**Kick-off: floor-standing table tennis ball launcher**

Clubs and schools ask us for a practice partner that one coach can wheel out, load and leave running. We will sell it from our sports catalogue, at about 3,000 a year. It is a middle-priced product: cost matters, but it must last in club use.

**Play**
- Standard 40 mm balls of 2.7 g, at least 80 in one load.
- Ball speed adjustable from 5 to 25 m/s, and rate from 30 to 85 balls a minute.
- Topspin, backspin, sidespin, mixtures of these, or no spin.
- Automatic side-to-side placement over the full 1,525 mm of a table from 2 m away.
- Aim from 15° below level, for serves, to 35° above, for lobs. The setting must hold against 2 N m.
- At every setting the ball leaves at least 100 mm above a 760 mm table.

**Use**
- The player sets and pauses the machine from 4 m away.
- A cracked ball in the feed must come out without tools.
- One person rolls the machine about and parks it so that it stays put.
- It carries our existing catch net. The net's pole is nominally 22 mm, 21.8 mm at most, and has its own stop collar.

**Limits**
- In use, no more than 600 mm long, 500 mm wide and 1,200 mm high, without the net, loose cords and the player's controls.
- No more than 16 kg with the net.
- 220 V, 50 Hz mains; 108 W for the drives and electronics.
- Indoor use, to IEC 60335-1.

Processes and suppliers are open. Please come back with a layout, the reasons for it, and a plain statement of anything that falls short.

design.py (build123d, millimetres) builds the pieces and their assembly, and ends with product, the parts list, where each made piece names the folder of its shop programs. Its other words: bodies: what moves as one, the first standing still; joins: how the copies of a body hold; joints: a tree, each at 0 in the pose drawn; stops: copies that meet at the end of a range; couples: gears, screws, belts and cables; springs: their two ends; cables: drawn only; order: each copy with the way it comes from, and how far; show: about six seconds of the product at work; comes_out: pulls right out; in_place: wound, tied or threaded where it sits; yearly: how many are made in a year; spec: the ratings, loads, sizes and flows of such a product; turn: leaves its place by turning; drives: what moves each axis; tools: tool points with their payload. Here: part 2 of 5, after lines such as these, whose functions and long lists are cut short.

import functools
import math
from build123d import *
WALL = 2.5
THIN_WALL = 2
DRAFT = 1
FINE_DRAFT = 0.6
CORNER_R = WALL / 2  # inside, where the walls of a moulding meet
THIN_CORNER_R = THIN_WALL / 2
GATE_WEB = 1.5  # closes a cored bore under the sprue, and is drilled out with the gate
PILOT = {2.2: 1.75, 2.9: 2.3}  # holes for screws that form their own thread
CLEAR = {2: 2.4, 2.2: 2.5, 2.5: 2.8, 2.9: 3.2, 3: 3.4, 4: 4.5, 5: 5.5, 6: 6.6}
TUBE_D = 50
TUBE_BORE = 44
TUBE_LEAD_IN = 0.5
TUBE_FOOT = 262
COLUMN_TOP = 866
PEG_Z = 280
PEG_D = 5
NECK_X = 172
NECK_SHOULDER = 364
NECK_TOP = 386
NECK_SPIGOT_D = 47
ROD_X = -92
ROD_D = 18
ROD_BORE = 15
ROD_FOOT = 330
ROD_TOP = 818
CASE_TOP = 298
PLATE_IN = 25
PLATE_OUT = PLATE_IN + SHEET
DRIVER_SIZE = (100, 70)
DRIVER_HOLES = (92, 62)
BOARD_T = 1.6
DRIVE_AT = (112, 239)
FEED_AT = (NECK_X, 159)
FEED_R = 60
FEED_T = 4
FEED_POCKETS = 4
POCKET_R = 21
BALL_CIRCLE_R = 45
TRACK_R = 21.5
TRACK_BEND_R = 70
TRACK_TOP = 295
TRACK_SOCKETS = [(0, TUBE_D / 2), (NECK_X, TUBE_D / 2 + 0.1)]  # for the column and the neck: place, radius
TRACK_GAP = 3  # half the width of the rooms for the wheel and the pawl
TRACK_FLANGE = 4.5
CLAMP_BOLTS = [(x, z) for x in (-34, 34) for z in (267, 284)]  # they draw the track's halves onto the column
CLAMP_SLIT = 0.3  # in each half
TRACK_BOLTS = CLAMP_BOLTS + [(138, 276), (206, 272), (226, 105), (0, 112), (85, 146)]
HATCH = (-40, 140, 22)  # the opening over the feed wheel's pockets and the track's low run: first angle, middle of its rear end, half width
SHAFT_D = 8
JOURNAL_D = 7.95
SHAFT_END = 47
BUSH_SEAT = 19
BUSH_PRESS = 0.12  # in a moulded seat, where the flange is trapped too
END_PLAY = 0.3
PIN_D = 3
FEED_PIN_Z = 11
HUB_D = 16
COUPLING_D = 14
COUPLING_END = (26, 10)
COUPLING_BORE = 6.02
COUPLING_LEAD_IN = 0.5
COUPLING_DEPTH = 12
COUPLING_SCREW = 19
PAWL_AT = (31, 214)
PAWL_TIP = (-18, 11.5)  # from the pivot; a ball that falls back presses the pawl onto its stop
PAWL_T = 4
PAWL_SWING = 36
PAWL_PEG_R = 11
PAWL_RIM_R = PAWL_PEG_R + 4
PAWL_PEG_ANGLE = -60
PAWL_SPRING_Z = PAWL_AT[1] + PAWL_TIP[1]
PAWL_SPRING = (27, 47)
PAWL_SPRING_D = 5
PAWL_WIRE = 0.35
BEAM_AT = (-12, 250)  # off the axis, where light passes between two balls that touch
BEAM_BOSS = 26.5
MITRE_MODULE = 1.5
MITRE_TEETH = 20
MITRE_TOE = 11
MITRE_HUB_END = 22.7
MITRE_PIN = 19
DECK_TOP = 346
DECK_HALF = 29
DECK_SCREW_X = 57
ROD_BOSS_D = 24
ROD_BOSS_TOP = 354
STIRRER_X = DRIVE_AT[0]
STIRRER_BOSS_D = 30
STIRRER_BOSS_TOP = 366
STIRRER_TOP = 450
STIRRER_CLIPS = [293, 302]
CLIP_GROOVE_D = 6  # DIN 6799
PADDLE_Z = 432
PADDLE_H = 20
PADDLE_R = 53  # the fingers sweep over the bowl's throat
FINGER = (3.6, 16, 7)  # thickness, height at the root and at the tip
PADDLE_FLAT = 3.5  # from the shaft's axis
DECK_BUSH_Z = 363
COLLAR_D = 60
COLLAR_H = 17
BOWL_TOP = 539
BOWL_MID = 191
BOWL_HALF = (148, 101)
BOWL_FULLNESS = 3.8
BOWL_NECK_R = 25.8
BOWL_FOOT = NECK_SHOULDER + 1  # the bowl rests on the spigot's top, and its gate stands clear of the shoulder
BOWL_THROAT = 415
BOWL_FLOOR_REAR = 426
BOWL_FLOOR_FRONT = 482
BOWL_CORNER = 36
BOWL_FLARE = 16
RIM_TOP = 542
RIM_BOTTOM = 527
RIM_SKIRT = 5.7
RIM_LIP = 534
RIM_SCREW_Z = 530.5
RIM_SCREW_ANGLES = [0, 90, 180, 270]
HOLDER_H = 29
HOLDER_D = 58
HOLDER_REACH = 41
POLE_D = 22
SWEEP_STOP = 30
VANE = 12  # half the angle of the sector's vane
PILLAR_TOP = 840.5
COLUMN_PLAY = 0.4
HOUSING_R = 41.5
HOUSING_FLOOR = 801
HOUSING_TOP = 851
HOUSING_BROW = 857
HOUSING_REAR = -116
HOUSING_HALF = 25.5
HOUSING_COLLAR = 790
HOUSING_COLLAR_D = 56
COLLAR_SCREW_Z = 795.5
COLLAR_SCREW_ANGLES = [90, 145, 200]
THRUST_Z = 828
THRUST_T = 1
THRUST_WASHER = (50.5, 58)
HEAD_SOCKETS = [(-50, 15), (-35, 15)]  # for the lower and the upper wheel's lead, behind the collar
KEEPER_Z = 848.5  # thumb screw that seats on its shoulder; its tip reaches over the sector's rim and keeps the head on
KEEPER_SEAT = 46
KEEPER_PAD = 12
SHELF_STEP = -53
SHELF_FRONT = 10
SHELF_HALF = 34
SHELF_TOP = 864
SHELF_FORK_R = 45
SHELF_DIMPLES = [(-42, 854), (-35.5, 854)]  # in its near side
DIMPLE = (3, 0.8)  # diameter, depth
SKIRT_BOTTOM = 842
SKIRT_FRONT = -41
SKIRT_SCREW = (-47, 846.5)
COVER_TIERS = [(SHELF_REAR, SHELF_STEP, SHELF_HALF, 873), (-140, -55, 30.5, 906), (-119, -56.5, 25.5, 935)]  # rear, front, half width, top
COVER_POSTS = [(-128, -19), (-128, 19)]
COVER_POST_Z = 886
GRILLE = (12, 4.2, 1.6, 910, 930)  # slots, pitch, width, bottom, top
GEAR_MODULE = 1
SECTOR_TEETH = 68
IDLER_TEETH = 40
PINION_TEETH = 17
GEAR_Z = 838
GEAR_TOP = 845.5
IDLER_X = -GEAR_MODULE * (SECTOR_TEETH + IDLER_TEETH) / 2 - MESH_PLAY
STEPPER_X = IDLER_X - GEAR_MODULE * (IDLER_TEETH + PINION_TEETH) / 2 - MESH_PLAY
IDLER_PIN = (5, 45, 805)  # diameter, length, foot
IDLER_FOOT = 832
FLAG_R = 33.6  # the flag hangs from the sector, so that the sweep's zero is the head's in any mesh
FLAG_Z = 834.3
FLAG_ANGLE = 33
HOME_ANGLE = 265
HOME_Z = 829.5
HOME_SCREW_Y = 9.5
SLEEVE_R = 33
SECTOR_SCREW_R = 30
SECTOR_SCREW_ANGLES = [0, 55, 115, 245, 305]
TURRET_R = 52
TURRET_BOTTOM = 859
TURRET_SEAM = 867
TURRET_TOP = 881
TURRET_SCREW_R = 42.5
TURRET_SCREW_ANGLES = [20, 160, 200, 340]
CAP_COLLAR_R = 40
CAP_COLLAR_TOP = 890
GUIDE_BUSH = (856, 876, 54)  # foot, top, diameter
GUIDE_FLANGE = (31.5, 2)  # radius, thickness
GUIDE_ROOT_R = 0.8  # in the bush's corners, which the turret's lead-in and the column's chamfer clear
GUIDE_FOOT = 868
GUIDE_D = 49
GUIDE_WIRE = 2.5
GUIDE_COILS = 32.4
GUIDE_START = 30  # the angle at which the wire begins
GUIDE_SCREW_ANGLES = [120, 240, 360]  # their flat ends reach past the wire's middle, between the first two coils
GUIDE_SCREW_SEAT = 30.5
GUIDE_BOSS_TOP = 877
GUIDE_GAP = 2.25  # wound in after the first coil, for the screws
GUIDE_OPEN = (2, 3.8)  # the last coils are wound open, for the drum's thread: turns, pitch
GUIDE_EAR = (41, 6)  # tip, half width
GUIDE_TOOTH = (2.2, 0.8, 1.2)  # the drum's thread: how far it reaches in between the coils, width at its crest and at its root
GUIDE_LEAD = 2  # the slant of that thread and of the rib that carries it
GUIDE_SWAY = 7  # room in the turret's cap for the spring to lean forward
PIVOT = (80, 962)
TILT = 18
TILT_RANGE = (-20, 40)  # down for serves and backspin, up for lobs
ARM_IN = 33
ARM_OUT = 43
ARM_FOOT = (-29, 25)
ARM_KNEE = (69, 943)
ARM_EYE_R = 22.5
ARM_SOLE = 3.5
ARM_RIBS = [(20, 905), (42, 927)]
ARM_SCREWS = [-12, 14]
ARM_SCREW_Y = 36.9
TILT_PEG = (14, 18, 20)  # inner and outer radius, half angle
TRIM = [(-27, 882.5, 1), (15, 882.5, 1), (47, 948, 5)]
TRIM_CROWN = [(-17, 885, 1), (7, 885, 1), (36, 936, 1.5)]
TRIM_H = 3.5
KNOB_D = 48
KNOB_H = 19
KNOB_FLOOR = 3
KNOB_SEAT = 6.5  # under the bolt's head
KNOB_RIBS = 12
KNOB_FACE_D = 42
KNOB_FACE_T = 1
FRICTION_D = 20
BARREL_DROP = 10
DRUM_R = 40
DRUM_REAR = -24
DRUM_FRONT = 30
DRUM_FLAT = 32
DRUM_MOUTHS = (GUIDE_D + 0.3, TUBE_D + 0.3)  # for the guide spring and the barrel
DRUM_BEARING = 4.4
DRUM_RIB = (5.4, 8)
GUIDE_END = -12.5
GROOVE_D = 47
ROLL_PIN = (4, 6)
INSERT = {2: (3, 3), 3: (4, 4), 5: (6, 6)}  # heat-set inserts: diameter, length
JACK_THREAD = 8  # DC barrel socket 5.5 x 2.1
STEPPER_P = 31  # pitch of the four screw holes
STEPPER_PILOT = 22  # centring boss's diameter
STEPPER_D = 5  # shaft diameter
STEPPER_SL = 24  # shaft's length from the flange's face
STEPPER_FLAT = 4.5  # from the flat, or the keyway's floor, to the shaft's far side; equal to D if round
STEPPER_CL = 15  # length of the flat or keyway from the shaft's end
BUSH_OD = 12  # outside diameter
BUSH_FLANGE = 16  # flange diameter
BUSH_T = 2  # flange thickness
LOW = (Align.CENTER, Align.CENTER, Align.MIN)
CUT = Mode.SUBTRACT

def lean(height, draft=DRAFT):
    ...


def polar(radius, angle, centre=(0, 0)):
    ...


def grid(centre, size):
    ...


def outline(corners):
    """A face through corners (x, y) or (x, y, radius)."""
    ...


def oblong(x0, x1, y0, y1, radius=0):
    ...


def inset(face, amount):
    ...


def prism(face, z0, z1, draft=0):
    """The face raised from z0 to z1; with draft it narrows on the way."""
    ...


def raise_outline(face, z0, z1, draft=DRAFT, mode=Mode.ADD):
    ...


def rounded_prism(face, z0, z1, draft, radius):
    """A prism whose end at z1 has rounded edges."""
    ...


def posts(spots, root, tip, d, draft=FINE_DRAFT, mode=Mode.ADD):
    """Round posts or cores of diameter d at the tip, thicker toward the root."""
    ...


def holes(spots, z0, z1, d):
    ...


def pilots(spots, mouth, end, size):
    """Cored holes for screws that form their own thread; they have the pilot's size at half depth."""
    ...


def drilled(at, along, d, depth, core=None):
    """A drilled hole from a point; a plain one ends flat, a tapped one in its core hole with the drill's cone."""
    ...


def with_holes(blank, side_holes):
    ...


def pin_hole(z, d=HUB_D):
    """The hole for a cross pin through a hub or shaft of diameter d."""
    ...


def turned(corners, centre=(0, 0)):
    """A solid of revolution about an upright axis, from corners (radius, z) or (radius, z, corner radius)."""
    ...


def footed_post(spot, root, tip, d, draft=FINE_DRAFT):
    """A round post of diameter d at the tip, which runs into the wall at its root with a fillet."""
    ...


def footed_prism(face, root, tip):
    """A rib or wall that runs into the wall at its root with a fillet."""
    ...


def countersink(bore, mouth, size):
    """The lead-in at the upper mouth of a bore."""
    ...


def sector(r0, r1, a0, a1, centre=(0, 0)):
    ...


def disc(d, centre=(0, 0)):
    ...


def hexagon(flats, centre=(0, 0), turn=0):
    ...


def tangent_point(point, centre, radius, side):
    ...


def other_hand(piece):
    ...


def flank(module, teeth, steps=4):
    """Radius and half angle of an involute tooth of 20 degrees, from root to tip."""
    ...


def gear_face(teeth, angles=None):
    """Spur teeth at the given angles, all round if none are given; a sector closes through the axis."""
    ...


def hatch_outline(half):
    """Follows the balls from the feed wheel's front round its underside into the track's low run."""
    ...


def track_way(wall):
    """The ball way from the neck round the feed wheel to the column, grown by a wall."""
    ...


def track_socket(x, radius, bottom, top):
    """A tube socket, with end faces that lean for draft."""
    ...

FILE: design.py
def track_flange():
    half, level = TRACK_R + WALL + TRACK_FLANGE, FEED_AT[1] - BALL_CIRCLE_R
    bend = (TRACK_BEND_R, level + TRACK_BEND_R)
    with BuildSketch() as flange:
        add(disc(2 * (BALL_CIRCLE_R + half), FEED_AT))
        add(oblong(TRACK_BEND_R, FEED_AT[0], level - half + 0.5, level + half + 12))
        add(sector(TRACK_BEND_R - half, TRACK_BEND_R + half - 0.5, 180, 270, bend))
        add(oblong(-half + 0.5, half, bend[1], TUBE_FOOT))
        add(oblong(NECK_X - half, NECK_X + half, FEED_AT[1], TUBE_FOOT))
        for x, top in ((0, TRACK_TOP - 4), (NECK_X, TRACK_TOP - 11)):
            add(oblong(x - 41, x + 41, TUBE_FOOT - 4, top, 6))
        for spot in TRACK_BOLTS[len(CLAMP_BOLTS):]:
            add(disc(16, spot))
    return flange.face()


def pawl_room():
    x, y = PAWL_AT
    mouth, end, low, high = PAWL_SPRING[1] - 6, PAWL_SPRING[1], PAWL_SPRING_Z - 3, PAWL_SPRING_Z + 3
    return outline([(x - 12, y - 17), (end, y - 17, 4), (end, y + 2), (mouth, low), (end, low), (end, high), (mouth, high), (mouth, y + 24, 4), (x - 12, y + 24)])


def track_half(hatch):
    """Its socket for the column is one half of a clamp, and stands back from the seam."""
    roof = TRACK_GAP + WALL
    with BuildPart() as track:
        add(track_way(WALL))
        split(bisect_by=Plane.XY)
        raise_outline(track_flange(), 0, WALL, 0)
        fillet(track.edges(Select.NEW), CORNER_R)
        for room in (disc(2 * (FEED_R + 4) + 0.2, FEED_AT), oblong(PAWL_AT[0] - 14, PAWL_SPRING[1] + WALL, PAWL_AT[1] - 20, PAWL_AT[1] + 27, 4)):
            raise_outline(room, 0, roof)
            fillet(track.edges(Select.NEW).filter_by_position(Axis.Z, roof - 0.1, roof + 0.1), CORNER_R)
        for x, seat in TRACK_SOCKETS:
            add(track_socket(x, seat + WALL, TUBE_FOOT - WALL, TRACK_TOP))
        if hatch:
            raise_outline(hatch_outline(HATCH[2] + WALL), 0, PLATE_IN, FINE_DRAFT)
        for x, y in CLAMP_BOLTS:
            raise_outline(oblong(*sorted((x, x / 3)), y - WALL / 2, y + WALL / 2), 0, PLATE_IN - 1, FINE_DRAFT)
        add(footed_post(FEED_AT, roof, BUSH_SEAT + WALL, HUB_D + 2 + 2 * WALL))
        posts([FEED_AT], BUSH_SEAT, PLATE_IN, BUSH_OD + 2 * WALL)
        posts(TRACK_BOLTS, 0, PLATE_IN, 9)
        posts([PAWL_AT], 0, 10.5, 8)
        posts([BEAM_AT], TRACK_R - 7, BEAM_BOSS, 7)
        add(track_way(0), mode=CUT)
        for x, seat in TRACK_SOCKETS:
            add(track_socket(x, seat, TUBE_FOOT - 0.25, TRACK_TOP + 2), mode=CUT)
            posts([(x, PEG_Z)], seat + 1, seat - 2.5, PEG_D - 0.2)
        raise_outline(oblong(-TUBE_D, TUBE_D, TUBE_FOOT - 8, TRACK_TOP + 1), 0, CLAMP_SLIT, 0, CUT)
        if hatch:
            raise_outline(hatch_outline(HATCH[2]), 0, PLATE_IN, FINE_DRAFT, CUT)
        holes([FEED_AT], 0, TRACK_GAP, 2 * FEED_R + 3)
        raise_outline(pawl_room(), 0, TRACK_GAP, 0, CUT)
        posts([polar(PAWL_PEG_R, PAWL_PEG_ANGLE, PAWL_AT)], TRACK_GAP + 1, 0, PIN_D, 0)
        posts([FEED_AT], 0, BUSH_SEAT, HUB_D + 2, mode=CUT)
        holes([FEED_AT], BUSH_SEAT, PLATE_IN, BUSH_OD - BUSH_PRESS)
        posts(TRACK_BOLTS, 0, PLATE_IN, CLEAR[4], mode=CUT)
        holes([PAWL_AT], 0, 8.2, 4.1)
        holes([BEAM_AT], TRACK_R - 7, BEAM_BOSS, 3.2)
    return track.part


def make_near_track():
    return track_half(hatch=False)


def make_far_track():
    return other_hand(track_half(hatch=True))


def feed_wheel_moulding():
    lead_in, hub_end = polar(POCKET_R, -30, (0, BALL_CIRCLE_R)), BUSH_SEAT - BUSH_T - END_PLAY
    with BuildPart() as wheel:
        with BuildSketch():
            Circle(FEED_R)
            with PolarLocations(0, FEED_POCKETS):
                add(disc(2 * POCKET_R, (0, BALL_CIRCLE_R)), mode=CUT)
                add(outline([(-POCKET_R, BALL_CIRCLE_R), lead_in, polar(40, 60, lead_in), (-POCKET_R, FEED_R + 10)]), mode=CUT)
        extrude(amount=FEED_T / 2, both=True)
        for way in (-1, 1):
            posts([(0, 0)], 0, way * hub_end, HUB_D - 0.6)
        posts([(0, 0)], -hub_end, hub_end - GATE_WEB, SHAFT_D - 1.2, mode=CUT)
    return wheel.part


def feed_wheel_holes():
    return [((0, 0, BUSH_SEAT), (0, 0, -1), SHAFT_D, 2 * BUSH_SEAT + 3), pin_hole(FEED_PIN_Z)]


def make_feed_wheel():
    return with_holes(feed_wheel_moulding(), feed_wheel_holes())


def make_feed_shaft():
    with BuildPart() as shaft:
        posts([(0, 0)], -SHAFT_END, PLATE_OUT, JOURNAL_D, 0)
        chamfer(shaft.edges().filter_by(GeomType.CIRCLE), 0.5)
        drilled(*pin_hole(FEED_PIN_Z, SHAFT_D))
    return shaft.part


def make_cross_shaft():
    outer, inner = COUPLING_END
    with BuildPart() as shaft:
        posts([(0, 0)], -SHAFT_END, inner, JOURNAL_D, 0)
        posts([(0, 0)], inner, outer, COUPLING_D, 0)
        chamfer(shaft.faces().sort_by(Axis.Z)[0].edges() + shaft.faces().sort_by(Axis.Z)[-1].edges(), 0.5)
        drilled((0, 0, outer), (0, 0, -1), COUPLING_BORE, COUPLING_DEPTH, (5.8, COUPLING_DEPTH + 0.5))
        add(countersink(COUPLING_BORE, outer, COUPLING_LEAD_IN), mode=CUT)
        drilled((0, 0, COUPLING_SCREW), (1, 0, 0), 4, COUPLING_D)
        drilled(*pin_hole(-MITRE_PIN, SHAFT_D))
    return shaft.part


def clip_grooves():
    return [(z - 0.03, z + 0.72) for z in STIRRER_CLIPS]


def make_stirrer_shaft():
    with BuildPart() as shaft:
        posts([(0, 0)], DRIVE_AT[1] + MITRE_TOE, STIRRER_TOP, JOURNAL_D, 0)
        chamfer(shaft.edges().filter_by(GeomType.CIRCLE), 0.5)
        for z0, z1 in clip_grooves():
            add(turned([(CLIP_GROOVE_D / 2, z0), (SHAFT_D, z0), (SHAFT_D, z1), (CLIP_GROOVE_D / 2, z1)]), mode=CUT)
        drilled(*pin_hole(DRIVE_AT[1] + MITRE_PIN, SHAFT_D))
        raise_outline(oblong(PADDLE_FLAT, SHAFT_D, -SHAFT_D, SHAFT_D), PADDLE_Z - 2, STIRRER_TOP, 0, CUT)
    return shaft.part


def mitre_gear_moulding():
    """Straight bevel teeth that run toward the origin; their form is the involute on the back cone."""
    heel = MITRE_MODULE * MITRE_TEETH / 2
    cone = heel * math.sqrt(2)
    side = [(heel * math.tan(math.pi / 4 + math.atan((r - cone) / cone)), half * math.sqrt(2)) for r, half in flank(MITRE_MODULE, MITRE_TEETH * math.sqrt(2), 3)]
    tooth = [(r, -half) for r, half in side] + side[::-1]
    section = lambda z: Wire.make_polygon([(*polar(r * z / heel, 360 * k / MITRE_TEETH + half), z) for k in range(MITRE_TEETH) for r, half in tooth])
    with BuildPart() as gear:
        add(Solid.make_loft([section(MITRE_TOE), section(heel)], ruled=True))
        posts([(0, 0)], MITRE_TOE, heel, 2 * heel + MITRE_MODULE * math.sqrt(2), 0, Mode.INTERSECT)
        posts([(0, 0)], heel, MITRE_HUB_END, HUB_D - 0.8)
        holes([(0, 0)], MITRE_TOE, MITRE_HUB_END, SHAFT_D + 0.05)
        add(turned([(0, MITRE_TOE), (7.5, MITRE_TOE), (7, MITRE_TOE + 1.5), (0, MITRE_TOE + 1.5)]), mode=CUT)
    return gear.part


def make_mitre_gear():
    return with_holes(mitre_gear_moulding(), [pin_hole(MITRE_PIN)])


def make_pawl():
    back, (x, y), spare = PAWL_SPRING[0] - PAWL_AT[0], PAWL_TIP, math.degrees((END_PLAY - 0.02) / PAWL_PEG_R)
    with BuildPart() as pawl:
        with BuildSketch() as face:
            add(outline([(-3, -4), (2, 4), (back, y - 3.5), (back, y - 1.5), (back + 2, y - 1), (back + 2, y + 1), (back, y + 1.5), (back, y + 3.5, 1), (x, y + 1.4), (x - 0.9, y - 1.1)]))
            add(disc(3, PAWL_TIP))
            Circle(5.5)
            add(sector(4, PAWL_RIM_R, PAWL_PEG_ANGLE - 20, PAWL_PEG_ANGLE + PAWL_SWING + 30))
            SlotArc(Edge.make_circle(PAWL_PEG_R, start_angle=PAWL_PEG_ANGLE + spare, end_angle=PAWL_PEG_ANGLE + PAWL_SWING - spare), PIN_D + 2 * END_PLAY, mode=CUT)
        for way in (-1, 1):
            raise_outline(face.face(), 0, way * PAWL_T / 2, 0)
            posts([(0, 0)], 0, way * (TRACK_GAP - END_PLAY), 8, 0)
        holes([(0, 0)], -TRACK_GAP, TRACK_GAP, 4.3)
    return pawl.part


def make_pawl_spring():
    with BuildPart() as spring:
        Cylinder(PAWL_SPRING_D / 2, PAWL_SPRING[1] - PAWL_SPRING[0], align=LOW)
        holes([(0, 0)], 0, PAWL_SPRING[1], PAWL_SPRING_D - 2 * PAWL_WIRE)
    return spring.part


def make_driver_board():
    with BuildPart() as board:
        raise_outline(oblong(-DRIVER_SIZE[0] / 2, DRIVER_SIZE[0] / 2, -DRIVER_SIZE[1] / 2, DRIVER_SIZE[1] / 2), 0, BOARD_T, 0)
        holes(grid((0, 0), DRIVER_HOLES), 0, BOARD_T, 3.2)
    return board.part


# Deck, tubes and bowl


def deck_outline(gap=0):
    with BuildSketch() as sketch:
        with Locations(((ROD_X + NECK_X) / 2, 0)):
            SlotCenterToCenter(NECK_X - ROD_X, 2 * (DECK_HALF - gap))
    return sketch.face()


def make_deck():
    roof, sleeve, stirrer = DECK_TOP - WALL, DECK_TOP - 16, [(STIRRER_X, 0)]
    with BuildPart() as sleeves:
        add([footed_post((x, 0), roof, sleeve, TUBE_D + 4.8) for x in (0, NECK_X)])
        raise_outline(deck_outline(0.3), CASE_TOP, DECK_TOP, FINE_DRAFT, Mode.INTERSECT)
    with BuildPart() as deck:
        raise_outline(deck_outline(), CASE_TOP, DECK_TOP, FINE_DRAFT)
        fillet(deck.faces().sort_by(Axis.Z)[-1].edges(), 2)
        add(rounded_prism(deck_outline(THIN_WALL), CASE_TOP, roof, FINE_DRAFT, THIN_CORNER_R), mode=CUT)
        add([sleeves.part, footed_post((ROD_X, 0), roof, ROD_FOOT - WALL, ROD_D + 4.5)])
        add([footed_post((ROD_X, 0), DECK_TOP, ROD_BOSS_TOP, ROD_BOSS_D, DRAFT), footed_post(*stirrer, DECK_TOP, STIRRER_BOSS_TOP, STIRRER_BOSS_D)])
        fillet(deck.faces().sort_by(Axis.Z)[-1].edges(), 1.5)
        add(rounded_prism(disc(STIRRER_BOSS_D - 2 * WALL + 0.4, *stirrer), roof, STIRRER_BOSS_TOP - WALL, FINE_DRAFT, THIN_CORNER_R), mode=CUT)
        posts(stirrer, STIRRER_BOSS_TOP - 1, DECK_BUSH_Z - 6, BUSH_OD + 5)
        posts(stirrer, STIRRER_BOSS_TOP - 1, DECK_BUSH_Z - 2, BUSH_FLANGE + 4.5)
        add(footed_post((DECK_SCREW_X, 0), roof, CASE_TOP, 10))
        for x in (-45, DECK_SCREW_X - 16):  # cross ribs
            add(footed_prism(oblong(x - 0.9, x + 0.9, -DECK_HALF + 1.7, DECK_HALF - 1.7, 0.3), roof, sleeve - 8))
        posts([(0, 0), (NECK_X, 0)], sleeve - 1, DECK_TOP, TUBE_D + 0.4, mode=CUT)
        posts([(ROD_X, 0)], ROD_BOSS_TOP, ROD_FOOT, ROD_D + 0.3, mode=CUT)
        holes([(ROD_X, 0)], ROD_FOOT - WALL, ROD_FOOT, ROD_BORE - 0.5)
        holes(stirrer, roof, DECK_BUSH_Z, BUSH_OD - BUSH_PRESS)
        holes(stirrer, DECK_BUSH_Z, STIRRER_BOSS_TOP, BUSH_FLANGE + 0.4)
        posts([(DECK_SCREW_X, 0)], DECK_TOP, CASE_TOP + WALL, 6, mode=CUT)
        holes([(DECK_SCREW_X, 0)], CASE_TOP, DECK_TOP, CLEAR[2.9])
    return deck.part


def peg_holes():
    return [((0, side * TUBE_D / 2, PEG_Z), (0, -side, 0), PEG_D, 8) for side in (-1, 1)]


def make_column():
    with BuildPart() as column:
        posts([(0, 0)], TUBE_FOOT, COLUMN_TOP, TUBE_D, 0)
        chamfer(column.edges().filter_by(GeomType.CIRCLE), TUBE_LEAD_IN)
        holes([(0, 0)], TUBE_FOOT, COLUMN_TOP, TUBE_BORE)
        for hole in peg_holes() + collar_holes(TUBE_D, 3):
            drilled(*hole)
    return column.part


def neck_profile():
    """Outside of the neck from its top down: a taper spigot for the bowl, a shoulder, the tube."""
    return [(NECK_SPIGOT_D / 2 - lean(NECK_TOP - NECK_SHOULDER, FINE_DRAFT), NECK_TOP), (NECK_SPIGOT_D / 2, NECK_SHOULDER), (TUBE_D / 2 - TUBE_LEAD_IN, NECK_SHOULDER),
            (TUBE_D / 2, NECK_SHOULDER - TUBE_LEAD_IN), (TUBE_D / 2, TUBE_FOOT)]


def make_neck():
    with BuildPart() as neck:
        add(turned(neck_profile() + [(TUBE_BORE / 2, TUBE_FOOT), (TUBE_BORE / 2, NECK_TOP)]))
        for hole in peg_holes():
            drilled(*hole)
    return neck.part


def make_rod():
    with BuildPart() as rod:
        posts([(0, 0)], ROD_FOOT, ROD_TOP, ROD_D, 0)
        chamfer(rod.edges().filter_by(GeomType.CIRCLE), TUBE_LEAD_IN)
        holes([(0, 0)], ROD_FOOT, ROD_TOP, ROD_BORE)
    return rod.part


def rim_point(angle, gap=0):
    """The bowl's top edge, a full ellipse, or a curve that lies a gap inside it."""
    c, s = math.cos(angle), math.sin(angle)
    reach = (abs(c) ** BOWL_FULLNESS + abs(s) ** BOWL_FULLNESS) ** (-1 / BOWL_FULLNESS)
    normal = Vector(*(math.copysign(abs(v) ** (BOWL_FULLNESS - 1), v) / half for v, half in zip((c, s), BOWL_HALF))).normalized()
    return Vector(BOWL_MID + BOWL_HALF[0] * reach * c, BOWL_HALF[1] * reach * s) - normal * gap


def bowl_runs(angle):
    """Points of the bowl's outside from the neck to the top edge, each with the way that the surface rises there."""
    out = rim_point(angle) - Vector(NECK_X, 0)
    reach, way = out.length, out.normalized()
    floor = BOWL_FLOOR_REAR + (BOWL_FLOOR_FRONT - BOWL_FLOOR_REAR) * ((1 + (out.X + NECK_X - BOWL_MID) / BOWL_HALF[0]) / 2) ** 2.5
    corners = ((BOWL_NECK_R, BOWL_FOOT), (BOWL_NECK_R + 0.8, BOWL_THROAT), (reach - 5, floor), (reach - 0.25, RIM_BOTTOM - 2), (reach, BOWL_TOP))
    foot, throat, corner, knee, top = (Vector(NECK_X, 0, z) + way * r for r, z in corners)
    along = lambda a, b, length: a + (b - a).normalized() * length
    stops = [foot, along(throat, foot, BOWL_FLARE), along(throat, corner, BOWL_FLARE), along(corner, throat, BOWL_CORNER), along(corner, knee, BOWL_CORNER), top]
    curve = lambda a, bend, b: [(a * (1 - t) ** 2 + bend * 2 * t * (1 - t) + b * t * t, (bend - a) * (1 - t) + (b - bend) * t) for t in (0, 0.25, 0.5, 0.75, 1)]
    return [curve(a, bend, b) if bend else [(a, b - a), (b, b - a)] for a, b, bend in zip(stops, stops[1:], (None, throat, None, corner, knee))]


def meridian(angle, gap):
    """The bowl's outside, or the surface a gap inside it, in an upright plane through the neck: runs of points for throat, flare, floor, corner and wall."""
    runs = []
    for run, beside in zip(bowl_runs(angle), bowl_runs(angle + 0.01)):
        runs.append([p - (q - p).cross(way).normalized() * gap for (p, way), (q, _) in zip(run, beside)])
    runs[-1][-1] = rim_point(angle, gap) + Vector(0, 0, BOWL_TOP)
    return runs


def ring(points):
    return Wire([Edge.make_spline(points, periodic=True, parameters=list(range(len(points) + 1)))])


RIM_ANGLES = [math.tau * k / 32 for k in range(4, 36)]


def skin(runs):
    """The solid that lofts through runs of rings enclose; a run of two level rings is a flat face."""
    faces = []
    for rows in runs:
        rings, heights = [ring(row) for row in rows], [p.Z for row in rows for p in row]
        if max(heights) - min(heights) < 1e-6:
            inner, outer = sorted(rings, key=lambda wire: wire.length)
            faces.append(Face(outer, [inner]))
        else:
            faces += Shell.make_loft(rings, ruled=len(rings) == 2).faces()
    return Solid(Shell(faces))


def rim_screws():
    """Where each screw's head bears on the bowl's inside, and the way that it points."""
    angles = [math.radians(angle) for angle in RIM_SCREW_ANGLES]
    return [(rim_point(angle, WALL + 0.3) + Vector(0, 0, RIM_SCREW_Z), rim_point(angle) - rim_point(angle, 1)) for angle in angles]


def bowl_moulding():
    outside, inside = ([list(zip(*run)) for run in zip(*[meridian(angle, gap) for angle in RIM_ANGLES])] for gap in (0, WALL))
    round_neck = lambda r, z: [Vector(NECK_X, 0, z) + Vector(p.X - NECK_X, p.Y).normalized() * r for p in outside[0][0]]
    socket = [outside[0][0], *[round_neck(r + 0.15, max(z, BOWL_FOOT)) for r, z in neck_profile()[1::-1]], round_neck(TUBE_BORE / 2, NECK_TOP), inside[1][0]]
    with BuildPart() as bowl:
        add(skin(outside + inside[1:] + [(outside[-1][-1], inside[-1][-1])] + list(zip(socket, socket[1:]))))
    return bowl.part


def bowl_holes():
    return [(at - way * 2, way, CLEAR[2], 8) for at, way in rim_screws()] + [((STIRRER_X, 0, BOWL_THROAT), (0, 0, 1), SHAFT_D + 2, 15)]


def make_bowl():
    return with_holes(bowl_moulding(), bowl_holes())


def rim_moulding():
    section = [(-RIM_SKIRT, RIM_BOTTOM), (0.3 - RIM_SKIRT, RIM_TOP - 3.5), (1.2 - RIM_SKIRT, RIM_TOP - 1.2), (3.5 - RIM_SKIRT, RIM_TOP), (WALL + 1, RIM_TOP), (WALL + 2.3, RIM_TOP - 1.2), (WALL + 2.5, RIM_LIP),
               (WALL + 0.5, RIM_LIP), (WALL + 0.2, BOWL_TOP), (-0.05, BOWL_TOP), (-0.18, RIM_BOTTOM)]  # distance inside the bowl's edge, height
    rows = [[rim_point(angle, gap) + Vector(0, 0, z) for angle in RIM_ANGLES] for gap, z in section]
    with BuildPart() as rim:
        add(skin(list(zip(rows, rows[1:] + rows[:1]))))
    return rim.part


def rim_holes():
    return [(at + way * 2, way, INSERT[2][0], 4.8, (INSERT[2][0], 4.8)) for at, way in rim_screws()]


def make_bowl_rim():
    return with_holes(rim_moulding(), rim_holes())


def make_neck_collar():
    bore, radius = BOWL_NECK_R + 0.1, COLLAR_D / 2
    with BuildPart() as collar:
        add(turned([(bore, 0), (radius - 0.25, 0, 0.8), (radius, COLLAR_H - 1), (radius - 0.8, COLLAR_H), (bore + lean(COLLAR_H), COLLAR_H)]))
        for end in (0, COLLAR_H):  # the seam at its front
            posts([(radius + 0.3, 0)], end, COLLAR_H - 1, 2, DRAFT, CUT)
    return collar.part


def make_paddle():
    """Soft, and pushed onto the shaft's flat by hand, so that the bowl lifts off without a tool."""
    with BuildSketch() as bore:
        Circle(JOURNAL_D / 2 - 0.15)
        add(oblong(PADDLE_FLAT - 0.15, SHAFT_D, -SHAFT_D, SHAFT_D), mode=CUT)
    thick, root, tip = FINGER
    with BuildPart() as paddle:
        raise_outline(oblong(-thick / 2, thick / 2, -PADDLE_R, PADDLE_R, 1.5), root, 0)
        extrude(Plane.YZ * outline([(-PADDLE_R, root), (-PADDLE_R, root - tip), (-HUB_D / 2, 0), (HUB_D / 2, 0), (PADDLE_R, root - tip), (PADDLE_R, root)]), thick, both=True, mode=Mode.INTERSECT)
        for end in (0, PADDLE_H):
            posts([(0, 0)], root, end, HUB_D - 0.4 - 2 * lean(end - root, FINE_DRAFT))
        raise_outline(bore.face(), 0, STIRRER_TOP - PADDLE_Z, 0, CUT)
    return paddle.part


def net_holder_casting():
    half, fork = HOLDER_H / 2, (HOLDER_REACH, 0)
    with BuildPart() as holder:
        for way in (-1, 1):
            posts([(0, 0)], 0, way * half, HOLDER_D - 0.4, DRAFT)
            posts([fork], 0, way * half, POLE_D + 7, DRAFT)
            posts([polar(POLE_D / 2 + 2.3, side * 52, fork) for side in (-1, 1)], 0, way * half, 4.8, DRAFT)
            raise_outline(oblong(-HOLDER_D / 2 - 0.2, 0, -5, 5), 0, way * half)  # pad for the set screw
            raise_outline(oblong(0, HOLDER_REACH, -8.5, 8.5), 0, way * half)
        for way in (-1, 1):
            posts([(0, 0)], way * half, 0, TUBE_D + 0.3, DRAFT, CUT)
            posts([fork], way * half, 0, POLE_D, DRAFT, CUT)
            add(prism(outline([fork, polar(40, -44, fork), polar(40, 44, fork)]), 0, way * half, -DRAFT), mode=CUT)
    return holder.part


def make_net_holder():
    return with_holes(net_holder_casting(), [((0, 0, 0), (-1, 0, 0), 4, HOLDER_D)])


# Sweep unit


def housing_form(gap=0):
    """The housing's outside, or with a gap the room inside it."""
    with BuildPart() as form:
        for face in (disc(2 * (HOUSING_R - gap)), oblong(HOUSING_REAR + gap, 0, gap - HOUSING_HALF, HOUSING_HALF - gap, 6 - gap)):
            add(rounded_prism(face, HOUSING_TOP, HOUSING_FLOOR + gap, FINE_DRAFT, CORNER_R if gap else 1.5))
        if not gap:
            fillet(form.edges(Select.NEW), CORNER_R)
    return form.part


def skirt_screws():
    """The face of the shelf's skirt at each of its screws, and the way that the screw points."""
    x, z = SKIRT_SCREW
    return [(Vector(x, side * (HOUSING_HALF + WALL), z), Vector(0, -side, 0)) for side in (-1, 1)] + [(Vector(HOUSING_REAR - WALL, 0, z), Vector(1, 0, 0))]


def home_screws():
    return [polar(side * HOME_SCREW_Y, HOME_ANGLE + 90, polar(FLAG_R, HOME_ANGLE)) for side in (-1, 1)]


def keeper_core(run=1):
    """The pin that cores out the thumb screw's pad; it runs on past the pad's face."""
    start = HOUSING_R - WALL - 1
    return Solid.make_cylinder(INSERT[5][0] / 2 - 0.3, KEEPER_SEAT + run - start, Plane((start, 0, KEEPER_Z), z_dir=(1, 0, 0)))


def sweep_housing_moulding():
    floor, axis, rod, pad = HOUSING_FLOOR + WALL, [(0, 0)], [(ROD_X, 0)], KEEPER_PAD / 2
    brow, stop = math.degrees(math.acos((SHELF_FRONT + 0.5) / (HOUSING_R - WALL))), SWEEP_STOP + VANE
    with BuildPart() as housing:
        add(housing_form())
        for end in (KEEPER_Z - pad, KEEPER_Z + pad):
            raise_outline(oblong(HOUSING_R - 2, KEEPER_SEAT, -pad, pad, 1), HOUSING_TOP, end, FINE_DRAFT)
        add(housing_form(WALL), mode=CUT)
        for at, way in skirt_screws():  # ribs behind the inserts
            with Locations(Location(tuple(at + way * WALL)[:2], math.degrees(math.atan2(way.Y, way.X)))):
                raise_outline(oblong(1, WALL + 1.9, -4.4, 4.4), floor, HOUSING_TOP, FINE_DRAFT)
        raise_outline(sector(HOUSING_R - WALL, HOUSING_R, -brow, brow), HOUSING_TOP, HOUSING_BROW)
        add([footed_post(*axis, HOUSING_FLOOR, HOUSING_COLLAR, HOUSING_COLLAR_D), footed_post(*axis, floor, THRUST_Z, HOUSING_COLLAR_D)])
        for side in (-1, 1):  # hollow pillars that stop the sector's vane
            wall, core = (sector(inner, outer, *sorted((side * (stop + rib), side * (stop + 20 - rib)))) for inner, outer, rib in ((SLEEVE_R - 2, HOUSING_R - 1.5, 0), (SLEEVE_R + 0.5, HOUSING_R - 3, 4.5)))
            raise_outline(wall, PILLAR_TOP, floor, -FINE_DRAFT)
            raise_outline(core, PILLAR_TOP, floor, FINE_DRAFT, CUT)
        add([footed_post(*rod, HOUSING_FLOOR, HOUSING_FLOOR - 4, ROD_BOSS_D), footed_post(*rod, floor, ROD_TOP + WALL, ROD_D + 4.5)])
        add(footed_post((IDLER_X, 0), floor, IDLER_FOOT - END_PLAY, IDLER_PIN[0] + 5))
        for x, y in home_screws():  # ribs that carry the home sensor
            with Locations(Location((0, 0), math.degrees(math.atan2(y, x)))):
                raise_outline(oblong(math.hypot(x, y) - 2.3, HOUSING_R - 1.5, -2.3, 2.3, 1), HOME_Z, floor, -FINE_DRAFT)
        posts(axis, HOUSING_COLLAR, HOUSING_FLOOR, TUBE_D + COLUMN_PLAY, mode=CUT)
        posts(axis, THRUST_Z, HOUSING_FLOOR, TUBE_D + COLUMN_PLAY, mode=CUT)
        posts(rod, HOUSING_FLOOR - 4, ROD_TOP, ROD_D + 0.3, mode=CUT)
        holes(rod, ROD_TOP, ROD_TOP + WALL, ROD_BORE - 0.5)
        posts([(IDLER_X, 0)], IDLER_FOOT, IDLER_PIN[2], IDLER_PIN[0] - 1.2, mode=CUT)
        pilots(home_screws(), HOME_Z, HOME_Z - 10, 2.2)
        holes(HEAD_SOCKETS, HOUSING_FLOOR, floor, JACK_THREAD + 0.2)
        add(keeper_core(), mode=CUT)
    return housing.part


def collar_holes(outer, d):
    return [((*polar(outer / 2, angle), COLLAR_SCREW_Z), (*polar(-1, angle), 0), d, 7) for angle in COLLAR_SCREW_ANGLES]


def housing_holes():
    """For the collar's screws, and for the inserts of the shelf's screws and of the thumb screw."""
    keeper = ((KEEPER_SEAT + 1, 0, KEEPER_Z), (-1, 0, 0), INSERT[5][0], 12)
    return collar_holes(HOUSING_COLLAR_D + 1, CLEAR[3]) + [(at, way, INSERT[3][0], 3 * WALL + 1) for at, way in skirt_screws()] + [keeper]


def idler_seat():
    """The reamed press fit of the idler's pin, and the drilled hole under it."""
    depth = IDLER_FOOT - IDLER_PIN[2]
    return (IDLER_X, 0, IDLER_FOOT), (0, 0, -1), IDLER_PIN[0] - 0.03, depth, (IDLER_PIN[0] - 0.2, depth + 0.5)


def make_sweep_housing():
    return with_holes(sweep_housing_moulding(), housing_holes() + [idler_seat()])


def tier(k, gap=0):
    rear, front, half, _ = COVER_TIERS[k]
    return oblong(rear + gap, front - gap, gap - half, half - gap, 4 - gap)


def stepper_screws():
    return grid((STEPPER_X, 0), (STEPPER_P, STEPPER_P))

def shelf_moulding():
    floor, skirt = HOUSING_TOP + WALL, HOUSING_HALF + WALL
    with BuildSketch() as fork:
        Circle(SHELF_FORK_R)
        add(oblong(SHELF_STEP - 10, 0, -SHELF_HALF + 0.3, SHELF_HALF - 0.3))
        add(oblong(SHELF_FRONT, TURRET_R, -TURRET_R, TURRET_R), mode=CUT)
        Circle(HOUSING_R - WALL, mode=CUT)
    with BuildPart() as recess:  # under the turret
        for face in (disc(2 * (SHELF_FORK_R - WALL)), oblong(SHELF_STEP + 0.3, 0, 2.8 - SHELF_HALF, SHELF_HALF - 2.8, 2)):
            add(rounded_prism(face, HOUSING_BROW, floor, DRAFT, THIN_CORNER_R))
        raise_outline(oblong(SHELF_FRONT - WALL, TURRET_R, -TURRET_R, TURRET_R), floor, HOUSING_BROW, DRAFT, CUT)
    with BuildPart() as shelf:
        raise_outline(fork.face(), HOUSING_TOP, HOUSING_BROW, FINE_DRAFT)
        raise_outline(tier(0), HOUSING_TOP, SHELF_TOP, FINE_DRAFT)
        add(recess.part, mode=CUT)
        add(rounded_prism(tier(0, WALL), SHELF_TOP, floor, FINE_DRAFT, THIN_CORNER_R), mode=CUT)
        add(footed_prism(oblong(HOUSING_REAR - WALL, SKIRT_FRONT, -skirt, skirt, 2), HOUSING_TOP, SKIRT_BOTTOM))
        add(prism(oblong(HOUSING_REAR - 0.15, 0, -HOUSING_HALF - 0.15, HOUSING_HALF + 0.15, 5), HOUSING_TOP, SKIRT_BOTTOM, -FINE_DRAFT), mode=CUT)
        posts([(IDLER_X, 0)], HOUSING_TOP, GEAR_TOP + 0.3, IDLER_PIN[0] + 4)
        add([footed_post(spot, floor, COVER_POST_Z, 10) for spot in COVER_POSTS])
        posts(COVER_POSTS, HOUSING_TOP, COVER_POST_Z - WALL, 6, mode=CUT)
        holes(COVER_POSTS, HOUSING_TOP, COVER_POST_Z, CLEAR[2.9])
        holes([(IDLER_X, 0)], GEAR_TOP, HOUSING_TOP - 0.5, IDLER_PIN[0] + 0.15)
        holes([(STEPPER_X, 0)], HOUSING_TOP, floor, STEPPER_PILOT + 0.2)
        holes(stepper_screws(), HOUSING_TOP, floor, CLEAR[3])
        holes([(-109.5, 0)], HOUSING_TOP, floor, 7)  # way for the stepper's leads
    return shelf.part


def shelf_holes():
    dimples = [((x, -SHELF_HALF, z), (0, 1, 0), *DIMPLE, DIMPLE) for x, z in SHELF_DIMPLES]
    return [(at - way, way, CLEAR[3], 2 * WALL) for at, way in skirt_screws()] + dimples


def make_shelf():
    return with_holes(shelf_moulding(), shelf_holes())


def drive_cover_form(gap=0):
    """The drive cover's outside, or with a gap the room inside it."""
    with BuildPart() as form:
        for k, (*_, top) in enumerate(COVER_TIERS):
            add(rounded_prism(tier(k, gap), SHELF_TOP, top - gap, FINE_DRAFT, THIN_CORNER_R if gap else 1.5))
            if k and not gap:
                fillet(form.edges(Select.NEW), THIN_CORNER_R)
    return form.part


def make_drive_cover():
    count, pitch, width, bottom, top = GRILLE
    rear, front, half, _ = COVER_TIERS[2]
    with BuildPart() as cover:
        add(drive_cover_form())
        add(drive_cover_form(THIN_WALL), mode=CUT)
        posts(COVER_POSTS, COVER_TIERS[1][3] - 1, COVER_POST_Z, 6)
        pilots(COVER_POSTS, COVER_POST_Z, COVER_POST_Z + 13, 2.9)
        for side in (-1, 1):  # tabs that reach into the shelf
            y = side * (SHELF_HALF - WALL - 1.2)
            raise_outline(oblong(-75, -63, y - 0.9, y + 0.9), COVER_TIERS[0][3] - 1, SHELF_TOP - 3, FINE_DRAFT)
        with BuildSketch(Plane.XZ):
            with Locations(((rear + front) / 2, (bottom + top) / 2)):
                with GridLocations(pitch, 0, count, 1):
                    Rectangle(width, top - bottom)
        extrude(amount=half + 1, both=True, mode=CUT)
    return cover.part


def make_thrust_washer():
    with BuildPart() as washer:
        Cylinder(THRUST_WASHER[1] / 2, THRUST_T, align=LOW)
        holes([(0, 0)], 0, THRUST_T, THRUST_WASHER[0])
    return washer.part


def sector_screws():
    return [polar(SECTOR_SCREW_R, angle) for angle in SECTOR_SCREW_ANGLES]


def make_sweep_sector():
    foot, web, pitch = THRUST_Z + THRUST_T, GEAR_TOP - WALL, 360 / SECTOR_TEETH
    rim, hub = GEAR_MODULE * SECTOR_TEETH / 2 - 1.25 * GEAR_MODULE, TUBE_D / 2 + WALL
    with BuildPart() as gear:
        raise_outline(gear_face(SECTOR_TEETH, [180 + k * pitch for k in range(-8, 9)]), GEAR_Z, GEAR_TOP, 0)
        add(rounded_prism(disc(2 * (rim - 2.4) + 0.2), GEAR_Z, web, DRAFT, THIN_CORNER_R), mode=CUT)
        posts([(0, 0)], web, GEAR_TOP, 2 * rim - 0.2, 0)
        raise_outline(sector(rim - 2, SLEEVE_R + 4, -SWEEP_STOP - 14, SWEEP_STOP + 14), web, GEAR_TOP, 0)  # rim that runs under the thumb screw
        raise_outline(sector(hub - 1, SLEEVE_R + 4, -VANE, VANE), web, foot + 1, FINE_DRAFT)
        raise_outline(oblong(hub, SLEEVE_R + 1.5, -3.2, 3.2, 1), foot + 1, web, FINE_DRAFT, CUT)
        flag = (HOME_ANGLE - FLAG_ANGLE, HOME_ANGLE)  # it shades the home sensor on one side of zero
        raise_outline(sector(rim - 0.5, FLAG_R + 0.8, *flag), web, GEAR_TOP, 0)
        raise_outline(sector(FLAG_R - 0.8, FLAG_R + 0.8, *flag), web, FLAG_Z, FINE_DRAFT)
        add(footed_post((0, 0), web, foot, 2 * hub))
        posts([(0, 0)], GEAR_TOP, foot, TUBE_D + COLUMN_PLAY, mode=CUT)
        holes(sector_screws(), web, GEAR_TOP, CLEAR[2.2])
    return gear.part


def sweep_idler_moulding():
    rim = GEAR_MODULE * IDLER_TEETH / 2 - 3.6
    with BuildPart() as gear:
        raise_outline(gear_face(IDLER_TEETH), GEAR_Z, GEAR_TOP, 0)
        add(turned([(5, GEAR_TOP), (5.2, GEAR_Z + WALL), (rim - 0.2, GEAR_Z + WALL), (rim, GEAR_TOP)]), mode=CUT)
        posts([(0, 0)], GEAR_Z, IDLER_FOOT, IDLER_PIN[0] + 4.6)
        posts([(0, 0)], IDLER_FOOT, GEAR_TOP, IDLER_PIN[0] - 0.8, mode=CUT)
    return gear.part


def idler_bore():
    return (0, 0, GEAR_TOP), (0, 0, -1), IDLER_PIN[0] + 0.2, GEAR_TOP - IDLER_FOOT + 2


def make_sweep_idler():
    return with_holes(sweep_idler_moulding(), [idler_bore()])


def make_sweep_pinion():
    flat_end = HOUSING_TOP + WALL - STEPPER_SL + STEPPER_CL
    with BuildPart() as gear:
        raise_outline(gear_face(PINION_TEETH), GEAR_Z, GEAR_TOP, 0)
        holes([(0, 0)], GEAR_Z, GEAR_TOP, STEPPER_D + 0.05)  # for the stepper's D shaft; a collar holds it against the flat's end
        raise_outline(oblong(STEPPER_FLAT - STEPPER_D / 2 + 0.02, 3, -2.4, 2.4), GEAR_Z, flat_end, 0)
    return gear.part


def turret_screws():
    return [polar(TURRET_SCREW_R, angle) for angle in TURRET_SCREW_ANGLES]


def make_turret():
    floor, seat = TURRET_BOTTOM + WALL, GUIDE_BUSH[2] / 2
    with BuildPart() as turret:
        add(turned([(seat, TURRET_BOTTOM), (SLEEVE_R - 2.2, TURRET_BOTTOM), (SLEEVE_R - 2, GEAR_TOP), (SLEEVE_R - 0.2, GEAR_TOP), (SLEEVE_R, TURRET_BOTTOM, CORNER_R), (TURRET_R - 0.2, TURRET_BOTTOM, 1.2),
                    (TURRET_R, TURRET_SEAM - 0.4), (TURRET_R - 0.4, TURRET_SEAM), (TURRET_R - WALL, TURRET_SEAM), (TURRET_R - WALL - 0.2, floor, CORNER_R), (seat + WALL, floor, CORNER_R), (seat + WALL - 0.2, TURRET_SEAM),
                    (seat + 0.1 + GUIDE_ROOT_R, TURRET_SEAM), (seat + 0.1, TURRET_SEAM - GUIDE_ROOT_R)]))
        posts(sector_screws(), TURRET_BOTTOM + 1, GEAR_TOP, 5)
        posts(turret_screws(), floor - 1, TURRET_SEAM, 10)
        for angle in TURRET_SCREW_ANGLES:  # ribs that carry the head's weight to the sleeve
            with Locations(Location((0, 0), angle)):
                raise_outline(oblong(seat + 1, TURRET_R - 1, -1, 1), floor - 1, TURRET_SEAM - 0.5, FINE_DRAFT)
        posts(turret_screws(), TURRET_BOTTOM, TURRET_SEAM - WALL, 6, mode=CUT)
        holes(turret_screws(), TURRET_BOTTOM, TURRET_SEAM, CLEAR[2.9])
        pilots(sector_screws(), GEAR_TOP, GEAR_TOP + 10, 2.2)
    return turret.part


def guide_bush_moulding():
    """Upper bearing of the turret on the column, and anchor of the guide spring; the turret's cap holds its flange and its ear."""
    (foot, top, d), (flange, thick) = GUIDE_BUSH, GUIDE_FLANGE
    bore, socket, shoulder = (TUBE_D + COLUMN_PLAY) / 2, GUIDE_D / 2 + 0.15, TURRET_SEAM + thick
    with BuildPart() as bush:
        add(turned([(bore + 0.1, foot), (d / 2 - 0.25, foot), (d / 2 - 0.12, TURRET_SEAM, GUIDE_ROOT_R), (flange, TURRET_SEAM), (flange, shoulder), (d / 2, shoulder, GUIDE_ROOT_R), (d / 2 - 0.1, top),
                    (socket + 0.08, top), (socket, GUIDE_FOOT, GUIDE_ROOT_R), (TUBE_BORE / 2, GUIDE_FOOT), (TUBE_BORE / 2, COLUMN_TOP + 0.5), (bore, COLUMN_TOP + 0.5, GUIDE_ROOT_R)]))
        raise_outline(oblong(d / 2, GUIDE_EAR[0], -GUIDE_EAR[1], GUIDE_EAR[1], 1), TURRET_SEAM, shoulder, 0)
        for angle in GUIDE_SCREW_ANGLES:
            with Locations(Location((0, 0), angle)):
                raise_outline(oblong(socket + 1, GUIDE_SCREW_SEAT + 0.03, -2.7, 2.7), shoulder, GUIDE_BOSS_TOP, FINE_DRAFT)
    return bush.part


def guide_screws():
    """The seat of each screw, level with the gap over the spring's first coil there, and the way that it points."""
    height = lambda angle: GUIDE_FOOT + (GUIDE_WIRE + GUIDE_GAP) / 2 + guide_pitch() * (0.5 + (angle - GUIDE_START) / 360)
    return [(Vector(*polar(GUIDE_SCREW_SEAT, angle), height(angle)), Vector(*polar(-1, angle))) for angle in GUIDE_SCREW_ANGLES]


def guide_bush_holes():
    return [(at - way * 0.5, way, PILOT[2.2], 8) for at, way in guide_screws()]


def make_guide_bush():
    return with_holes(guide_bush_moulding(), guide_bush_holes())


def arm_screws():
    return [(x, side * ARM_SCREW_Y) for x in ARM_SCREWS for side in (-1, 1)]


def make_turret_cap():
    roof, mouth = TURRET_TOP - WALL, GUIDE_D / 2 + 4.5
    with BuildSketch() as collar:
        Circle(CAP_COLLAR_R)
        Rectangle(2 * TURRET_R, 2 * ARM_IN, mode=Mode.INTERSECT)
    with BuildSketch() as room:
        add(inset(collar.face(), THIN_WALL))
        fillet(room.vertices(), THIN_WALL)
    with BuildPart() as cap:
        add(turned([(0, roof), (TURRET_R - WALL - 0.2, roof, CORNER_R), (TURRET_R - WALL, TURRET_SEAM), (TURRET_R - 0.4, TURRET_SEAM), (TURRET_R, TURRET_SEAM + 0.4), (TURRET_R - 0.2, TURRET_TOP, 1.2), (0, TURRET_TOP)]))
        raise_outline(collar.face(), TURRET_TOP, CAP_COLLAR_TOP)
        add(rounded_prism(room.face(), roof, CAP_COLLAR_TOP - WALL, DRAFT, THIN_CORNER_R), mode=CUT)
        posts(turret_screws(), roof + 1, TURRET_SEAM, 6)
        shoulder = TURRET_SEAM + GUIDE_FLANGE[1]  # webs bear on the guide bush's flange, between its bosses, and on its ear
        raise_outline(sector(mouth, mouth + 2.2, 132, 228), CAP_COLLAR_TOP - WALL, shoulder, FINE_DRAFT)
        raise_outline(oblong(GUIDE_EAR[0] - 2.4, GUIDE_EAR[0], -GUIDE_EAR[1], GUIDE_EAR[1]), roof, shoulder, FINE_DRAFT)
        with BuildSketch(Plane.XY.offset(CAP_COLLAR_TOP)):
            SlotCenterPoint((GUIDE_SWAY / 2, 0), (0, 0), 2 * mouth)
        extrude(amount=-WALL, mode=CUT)
        pilots(turret_screws(), TURRET_SEAM, roof, 2.9)
        holes(arm_screws(), roof, TURRET_TOP, CLEAR[4])
    return cap.part


# Arms and tilt


def arm_outline():
    rear = (ARM_FOOT[0], TURRET_TOP)
    with BuildSketch() as sketch:
        add(outline([rear, (ARM_FOOT[1], TURRET_TOP), ARM_KNEE, PIVOT, tangent_point(rear, PIVOT, ARM_EYE_R - 0.2, -1)]))
        add(disc(2 * ARM_EYE_R, PIVOT))
    return sketch.face()


@functools.cache
def arm_moulding():
    skin = ARM_OUT - WALL
    with BuildPart() as room:  # its corner at the sole stays square, and keeps the nuts from turning
        add(rounded_prism(inset(arm_outline(), WALL), ARM_IN, skin, FINE_DRAFT, CORNER_R))
        split(bisect_by=Plane((0, TURRET_TOP + ARM_SOLE, ARM_IN), z_dir=(0, 1, -lean(1, FINE_DRAFT))))
    with BuildSketch() as ribs:
        with Locations(*ARM_RIBS):
            Rectangle(4 * ARM_EYE_R, 1.8, rotation=-40)
        add(inset(arm_outline(), WALL - 0.5), mode=Mode.INTERSECT)
    with BuildPart() as arm:
        raise_outline(arm_outline(), ARM_IN, ARM_OUT, FINE_DRAFT)
        add(room.part, mode=CUT)
        add(footed_post(PIVOT, skin, ARM_IN, FRICTION_D + 1))
        add(turned([(5.5, ARM_IN), (FRICTION_D / 2 - 1.8, ARM_IN), (FRICTION_D / 2 - 2, skin, THIN_CORNER_R), (5.7, skin, THIN_CORNER_R)], PIVOT), mode=CUT)
        for angle, side in zip(TILT_RANGE, (-1, 1)):  # ribs that stop the drum's peg
            raise_outline(sector(FRICTION_D / 2 - 0.5, ARM_EYE_R - 1.5, *sorted(angle + side * (TILT_PEG[2] + k) for k in (0, 13)), PIVOT), skin + 0.5, ARM_IN, FINE_DRAFT)
        for rib in ribs.faces():
            add(footed_prism(rib, skin, ARM_IN + 0.5))
        posts([PIVOT], ARM_OUT, ARM_IN, 6.2, mode=CUT)
    return arm.part


def sole_holes(side=1):
    return [((x, TURRET_TOP, side * ARM_SCREW_Y), (0, 1, 0), CLEAR[4], ARM_SOLE + 2) for x in ARM_SCREWS]


def make_near_arm():
    return with_holes(arm_moulding(), sole_holes())


def make_far_arm():
    return other_hand(make_near_arm())


def make_near_trim():
    with BuildPart() as trim:
        raise_outline(outline(TRIM), ARM_OUT, ARM_OUT + 1, 0)
        add(Solid.make_loft([outline(corners).outer_wire().moved(Location((0, 0, z))) for corners, z in ((TRIM, ARM_OUT + 1), (TRIM_CROWN, ARM_OUT + TRIM_H))], ruled=True))
    return trim.part


def make_far_trim():
    return other_hand(make_near_trim())


def knob_moulding():
    radius, ledge = KNOB_D / 2, KNOB_H - KNOB_FACE_T
    with BuildPart() as knob:
        add(turned([(0, 0), (FRICTION_D / 2, 0), (FRICTION_D / 2 + 0.5, 0.5), (radius - 1.1, 0.5, 1), (radius - 0.8, KNOB_H - 3), (radius - 0.9, KNOB_H, 1), (KNOB_FACE_D / 2 + 0.1, KNOB_H), (KNOB_FACE_D / 2 + 0.1, ledge),
                    (KNOB_FACE_D / 2 - 1, ledge), (KNOB_FACE_D / 2 - 1.3, KNOB_FLOOR, CORNER_R), (0, KNOB_FLOOR)]))
        posts([polar(radius - 1.6, 360 * k / KNOB_RIBS) for k in range(KNOB_RIBS)], KNOB_H - 3, 1.5, 3.2)
        add(footed_post((0, 0), KNOB_FLOOR, KNOB_SEAT + 5, 15))
        raise_outline(hexagon(10.15), KNOB_SEAT + 5, KNOB_SEAT, FINE_DRAFT, CUT)
        posts([(0, 0)], KNOB_SEAT, GATE_WEB, 5, mode=CUT)
    return knob.part


def knob_bore():
    return (0, 0, 0), (0, 0, 1), 6.2, KNOB_SEAT + 2


def make_knob():
    return with_holes(knob_moulding(), [knob_bore()])


def make_knob_face():
    with BuildPart() as face:
        Cylinder(KNOB_FACE_D / 2, KNOB_FACE_T, align=LOW)
    return face.part


def make_friction_washer():
    with BuildPart() as washer:
        Cylinder(FRICTION_D / 2, ARM_IN - DRUM_FLAT, align=LOW)
        holes([(0, 0)], 0, ARM_IN, CLEAR[6])
    return washer.part


def guide_way():
    """The guide spring's axis: its run up from the foot, the radius and angle of its bend, and its run into the drum."""
    end = Vector(*polar(GUIDE_END - GUIDE_WIRE / 2, TILT, polar(BARREL_DROP, TILT - 90, PIVOT)))
    angle, leg = math.radians(90 - TILT), end.Y - end.X * math.tan(math.radians(TILT)) - GUIDE_BUSH[1]
    return GUIDE_BUSH[1] - GUIDE_FOOT - GUIDE_WIRE / 2, leg / math.tan(angle / 2), angle, end.X / math.sin(angle) - leg


def guide_pitch():
    """From coil to coil along the inside of the bend, where they lie close."""
    (foot, radius, angle, head), (turns, pitch) = guide_way(), GUIDE_OPEN
    return (foot + (radius - (GUIDE_D - GUIDE_WIRE) / 2) * angle + head - GUIDE_GAP - turns * pitch) / (GUIDE_COILS - turns)


def guide_wire(turns):
    """The middle of the wire, so many turns from its foot."""
    (foot, radius, angle, _), coil = guide_way(), (GUIDE_D - GUIDE_WIRE) / 2
    first, *_, last = GUIDE_SCREW_ANGLES  # the wire passes under the last screw, and climbs over the first
    climbed = min(max((GUIDE_START + 360 * turns - last) / (360 + first - last), 0), 1)
    opened = max(turns - GUIDE_COILS + GUIDE_OPEN[0], 0)
    run = (turns - opened) * guide_pitch() + climbed * GUIDE_GAP + opened * GUIDE_OPEN[1] - foot
    bent = min(max(run / (radius - coil), 0), angle)
    inward, y = polar(coil, GUIDE_START + 360 * turns)
    x, z = polar(radius - inward, 180 - math.degrees(bent), polar(run - bent * (radius - coil), 90 - math.degrees(bent), (radius, GUIDE_BUSH[1])))
    return x, y, z


def make_guide_spring():
    """A close-wound coil that leads the balls round the tilt joint. Bent, it pulls with about 9 N, so that the balls' push doesn't lengthen it."""
    steps = round(16 * GUIDE_COILS)
    with BuildPart() as spring:
        with BuildLine() as path:
            Spline([guide_wire(GUIDE_COILS * k / steps) for k in range(steps + 1)])
        with BuildSketch(Plane(path.line @ 0, z_dir=path.line % 0)):
            Circle(GUIDE_WIRE / 2)
        sweep(is_frenet=True)
    return spring.part


# Head


def about_barrel(corners):
    """A solid of revolution about the barrel, from corners (x, radius)."""
    return Solid.revolve(-outline(corners), 360, Axis.X).rotate(Axis.X, -90)


def drum_form(gap=0):
    """The near half of the drum's outside, or with a gap the room inside it."""
    rear, front = DRUM_REAR + gap, DRUM_FRONT - (DRUM_BEARING if gap else 0)
    with BuildPart() as form:
        add(about_barrel([(DRUM_REAR - 1, 0), (DRUM_REAR - 1, 28.5 - gap * 1.2), (-8, DRUM_R - 1.5 - gap, 30 - gap), (12, DRUM_R - gap, 30 - gap), (DRUM_FRONT + 1, DRUM_R - gap), (DRUM_FRONT + 1, 0)]))
        raise_outline(oblong(rear, front, -TURRET_R, TURRET_R), 0, TURRET_R, FINE_DRAFT, Mode.INTERSECT)
        raise_outline(oblong(-TURRET_R, ARM_EYE_R + 1.5 + gap, -TURRET_R, TURRET_R), TURRET_R, DRUM_FLAT - gap, FINE_DRAFT, CUT)
    return form.part


def drum_half(side):
    """The near (1) or far (-1) half, both drawn as near ones. Each has half a turn of thread that holds the guide spring"""
    pivot, roof, seat = [(0, BARREL_DROP)], DRUM_FLAT - WALL, (GUIDE_END - 0.1, GUIDE_END + 2.1)
    gap = GUIDE_END - GUIDE_WIRE / 2 - GUIDE_OPEN[1] * (0.5 + (GUIDE_COILS + (GUIDE_START + 90 * side) / 360) % 1)
    depth, tip, base = GUIDE_TOOTH
    nut, crest, root = Location((gap, 0), side * GUIDE_LEAD), GUIDE_D / 2 - depth, DRUM_MOUTHS[0] / 2 + 0.1
    with BuildPart() as thread:
        add(nut * about_barrel([(-tip / 2, crest), (-base / 2, root), (base / 2, root), (tip / 2, crest)]))
        split(bisect_by=Plane.XY)
    with BuildPart() as room:
        add(drum_form(WALL))
        for rib in (DRUM_RIB, seat):
            raise_outline(oblong(*rib, -TURRET_R, TURRET_R), DRUM_R, 0, FINE_DRAFT, CUT)
        with Locations(nut):
            raise_outline(oblong(-WALL / 2, WALL / 2, -TURRET_R, TURRET_R), DRUM_R, 0, FINE_DRAFT, CUT)
    slot, *bays = room.solids().sort_by(Axis.X)
    with BuildPart() as inside:
        raise_outline(oblong(DRUM_RIB[1] - 1, DRUM_FRONT - DRUM_BEARING + 1, -ROLL_PIN[0] / 2 - 3.5, -ROLL_PIN[0] / 2), roof + 0.5, TUBE_D / 2 + 0.5, FINE_DRAFT)  # stop for the roll pins
        posts(pivot, roof + 0.5, roof - 3, 15.5)
        add(drum_form(WALL / 2), mode=Mode.INTERSECT)
    with BuildPart() as half:
        add(drum_form())
        add([slot, *[bay.fillet(THIN_CORNER_R, bay.edges().filter_by_position(Axis.Z, 1, DRUM_R)) for bay in bays]], mode=CUT)
        add(inside.part)
        raise_outline(sector(*TILT_PEG[:2], -TILT_PEG[2], TILT_PEG[2], pivot[0]), DRUM_FLAT - 1, DRUM_FLAT + 6, FINE_DRAFT)
        for x0, x1, d in ((DRUM_REAR - 1, seat[0] - 1, DRUM_MOUTHS[0]), (seat[0] - 1, seat[1] + 1, TUBE_BORE), (DRUM_RIB[0] - 1, DRUM_RIB[1] + 1, GROOVE_D + 0.3), (DRUM_FRONT - DRUM_BEARING - 1, DRUM_FRONT + 1, DRUM_MOUTHS[1])):
            add(about_barrel([(x0, 0), (x0, d / 2), (x1, d / 2), (x1, 0)]), mode=CUT)
        add(thread.part)
        raise_outline(hexagon(10.1, pivot[0], 30), roof - 3, roof, 0, CUT)
        holes(pivot, roof, DRUM_FLAT, 6.2)
    return half.part
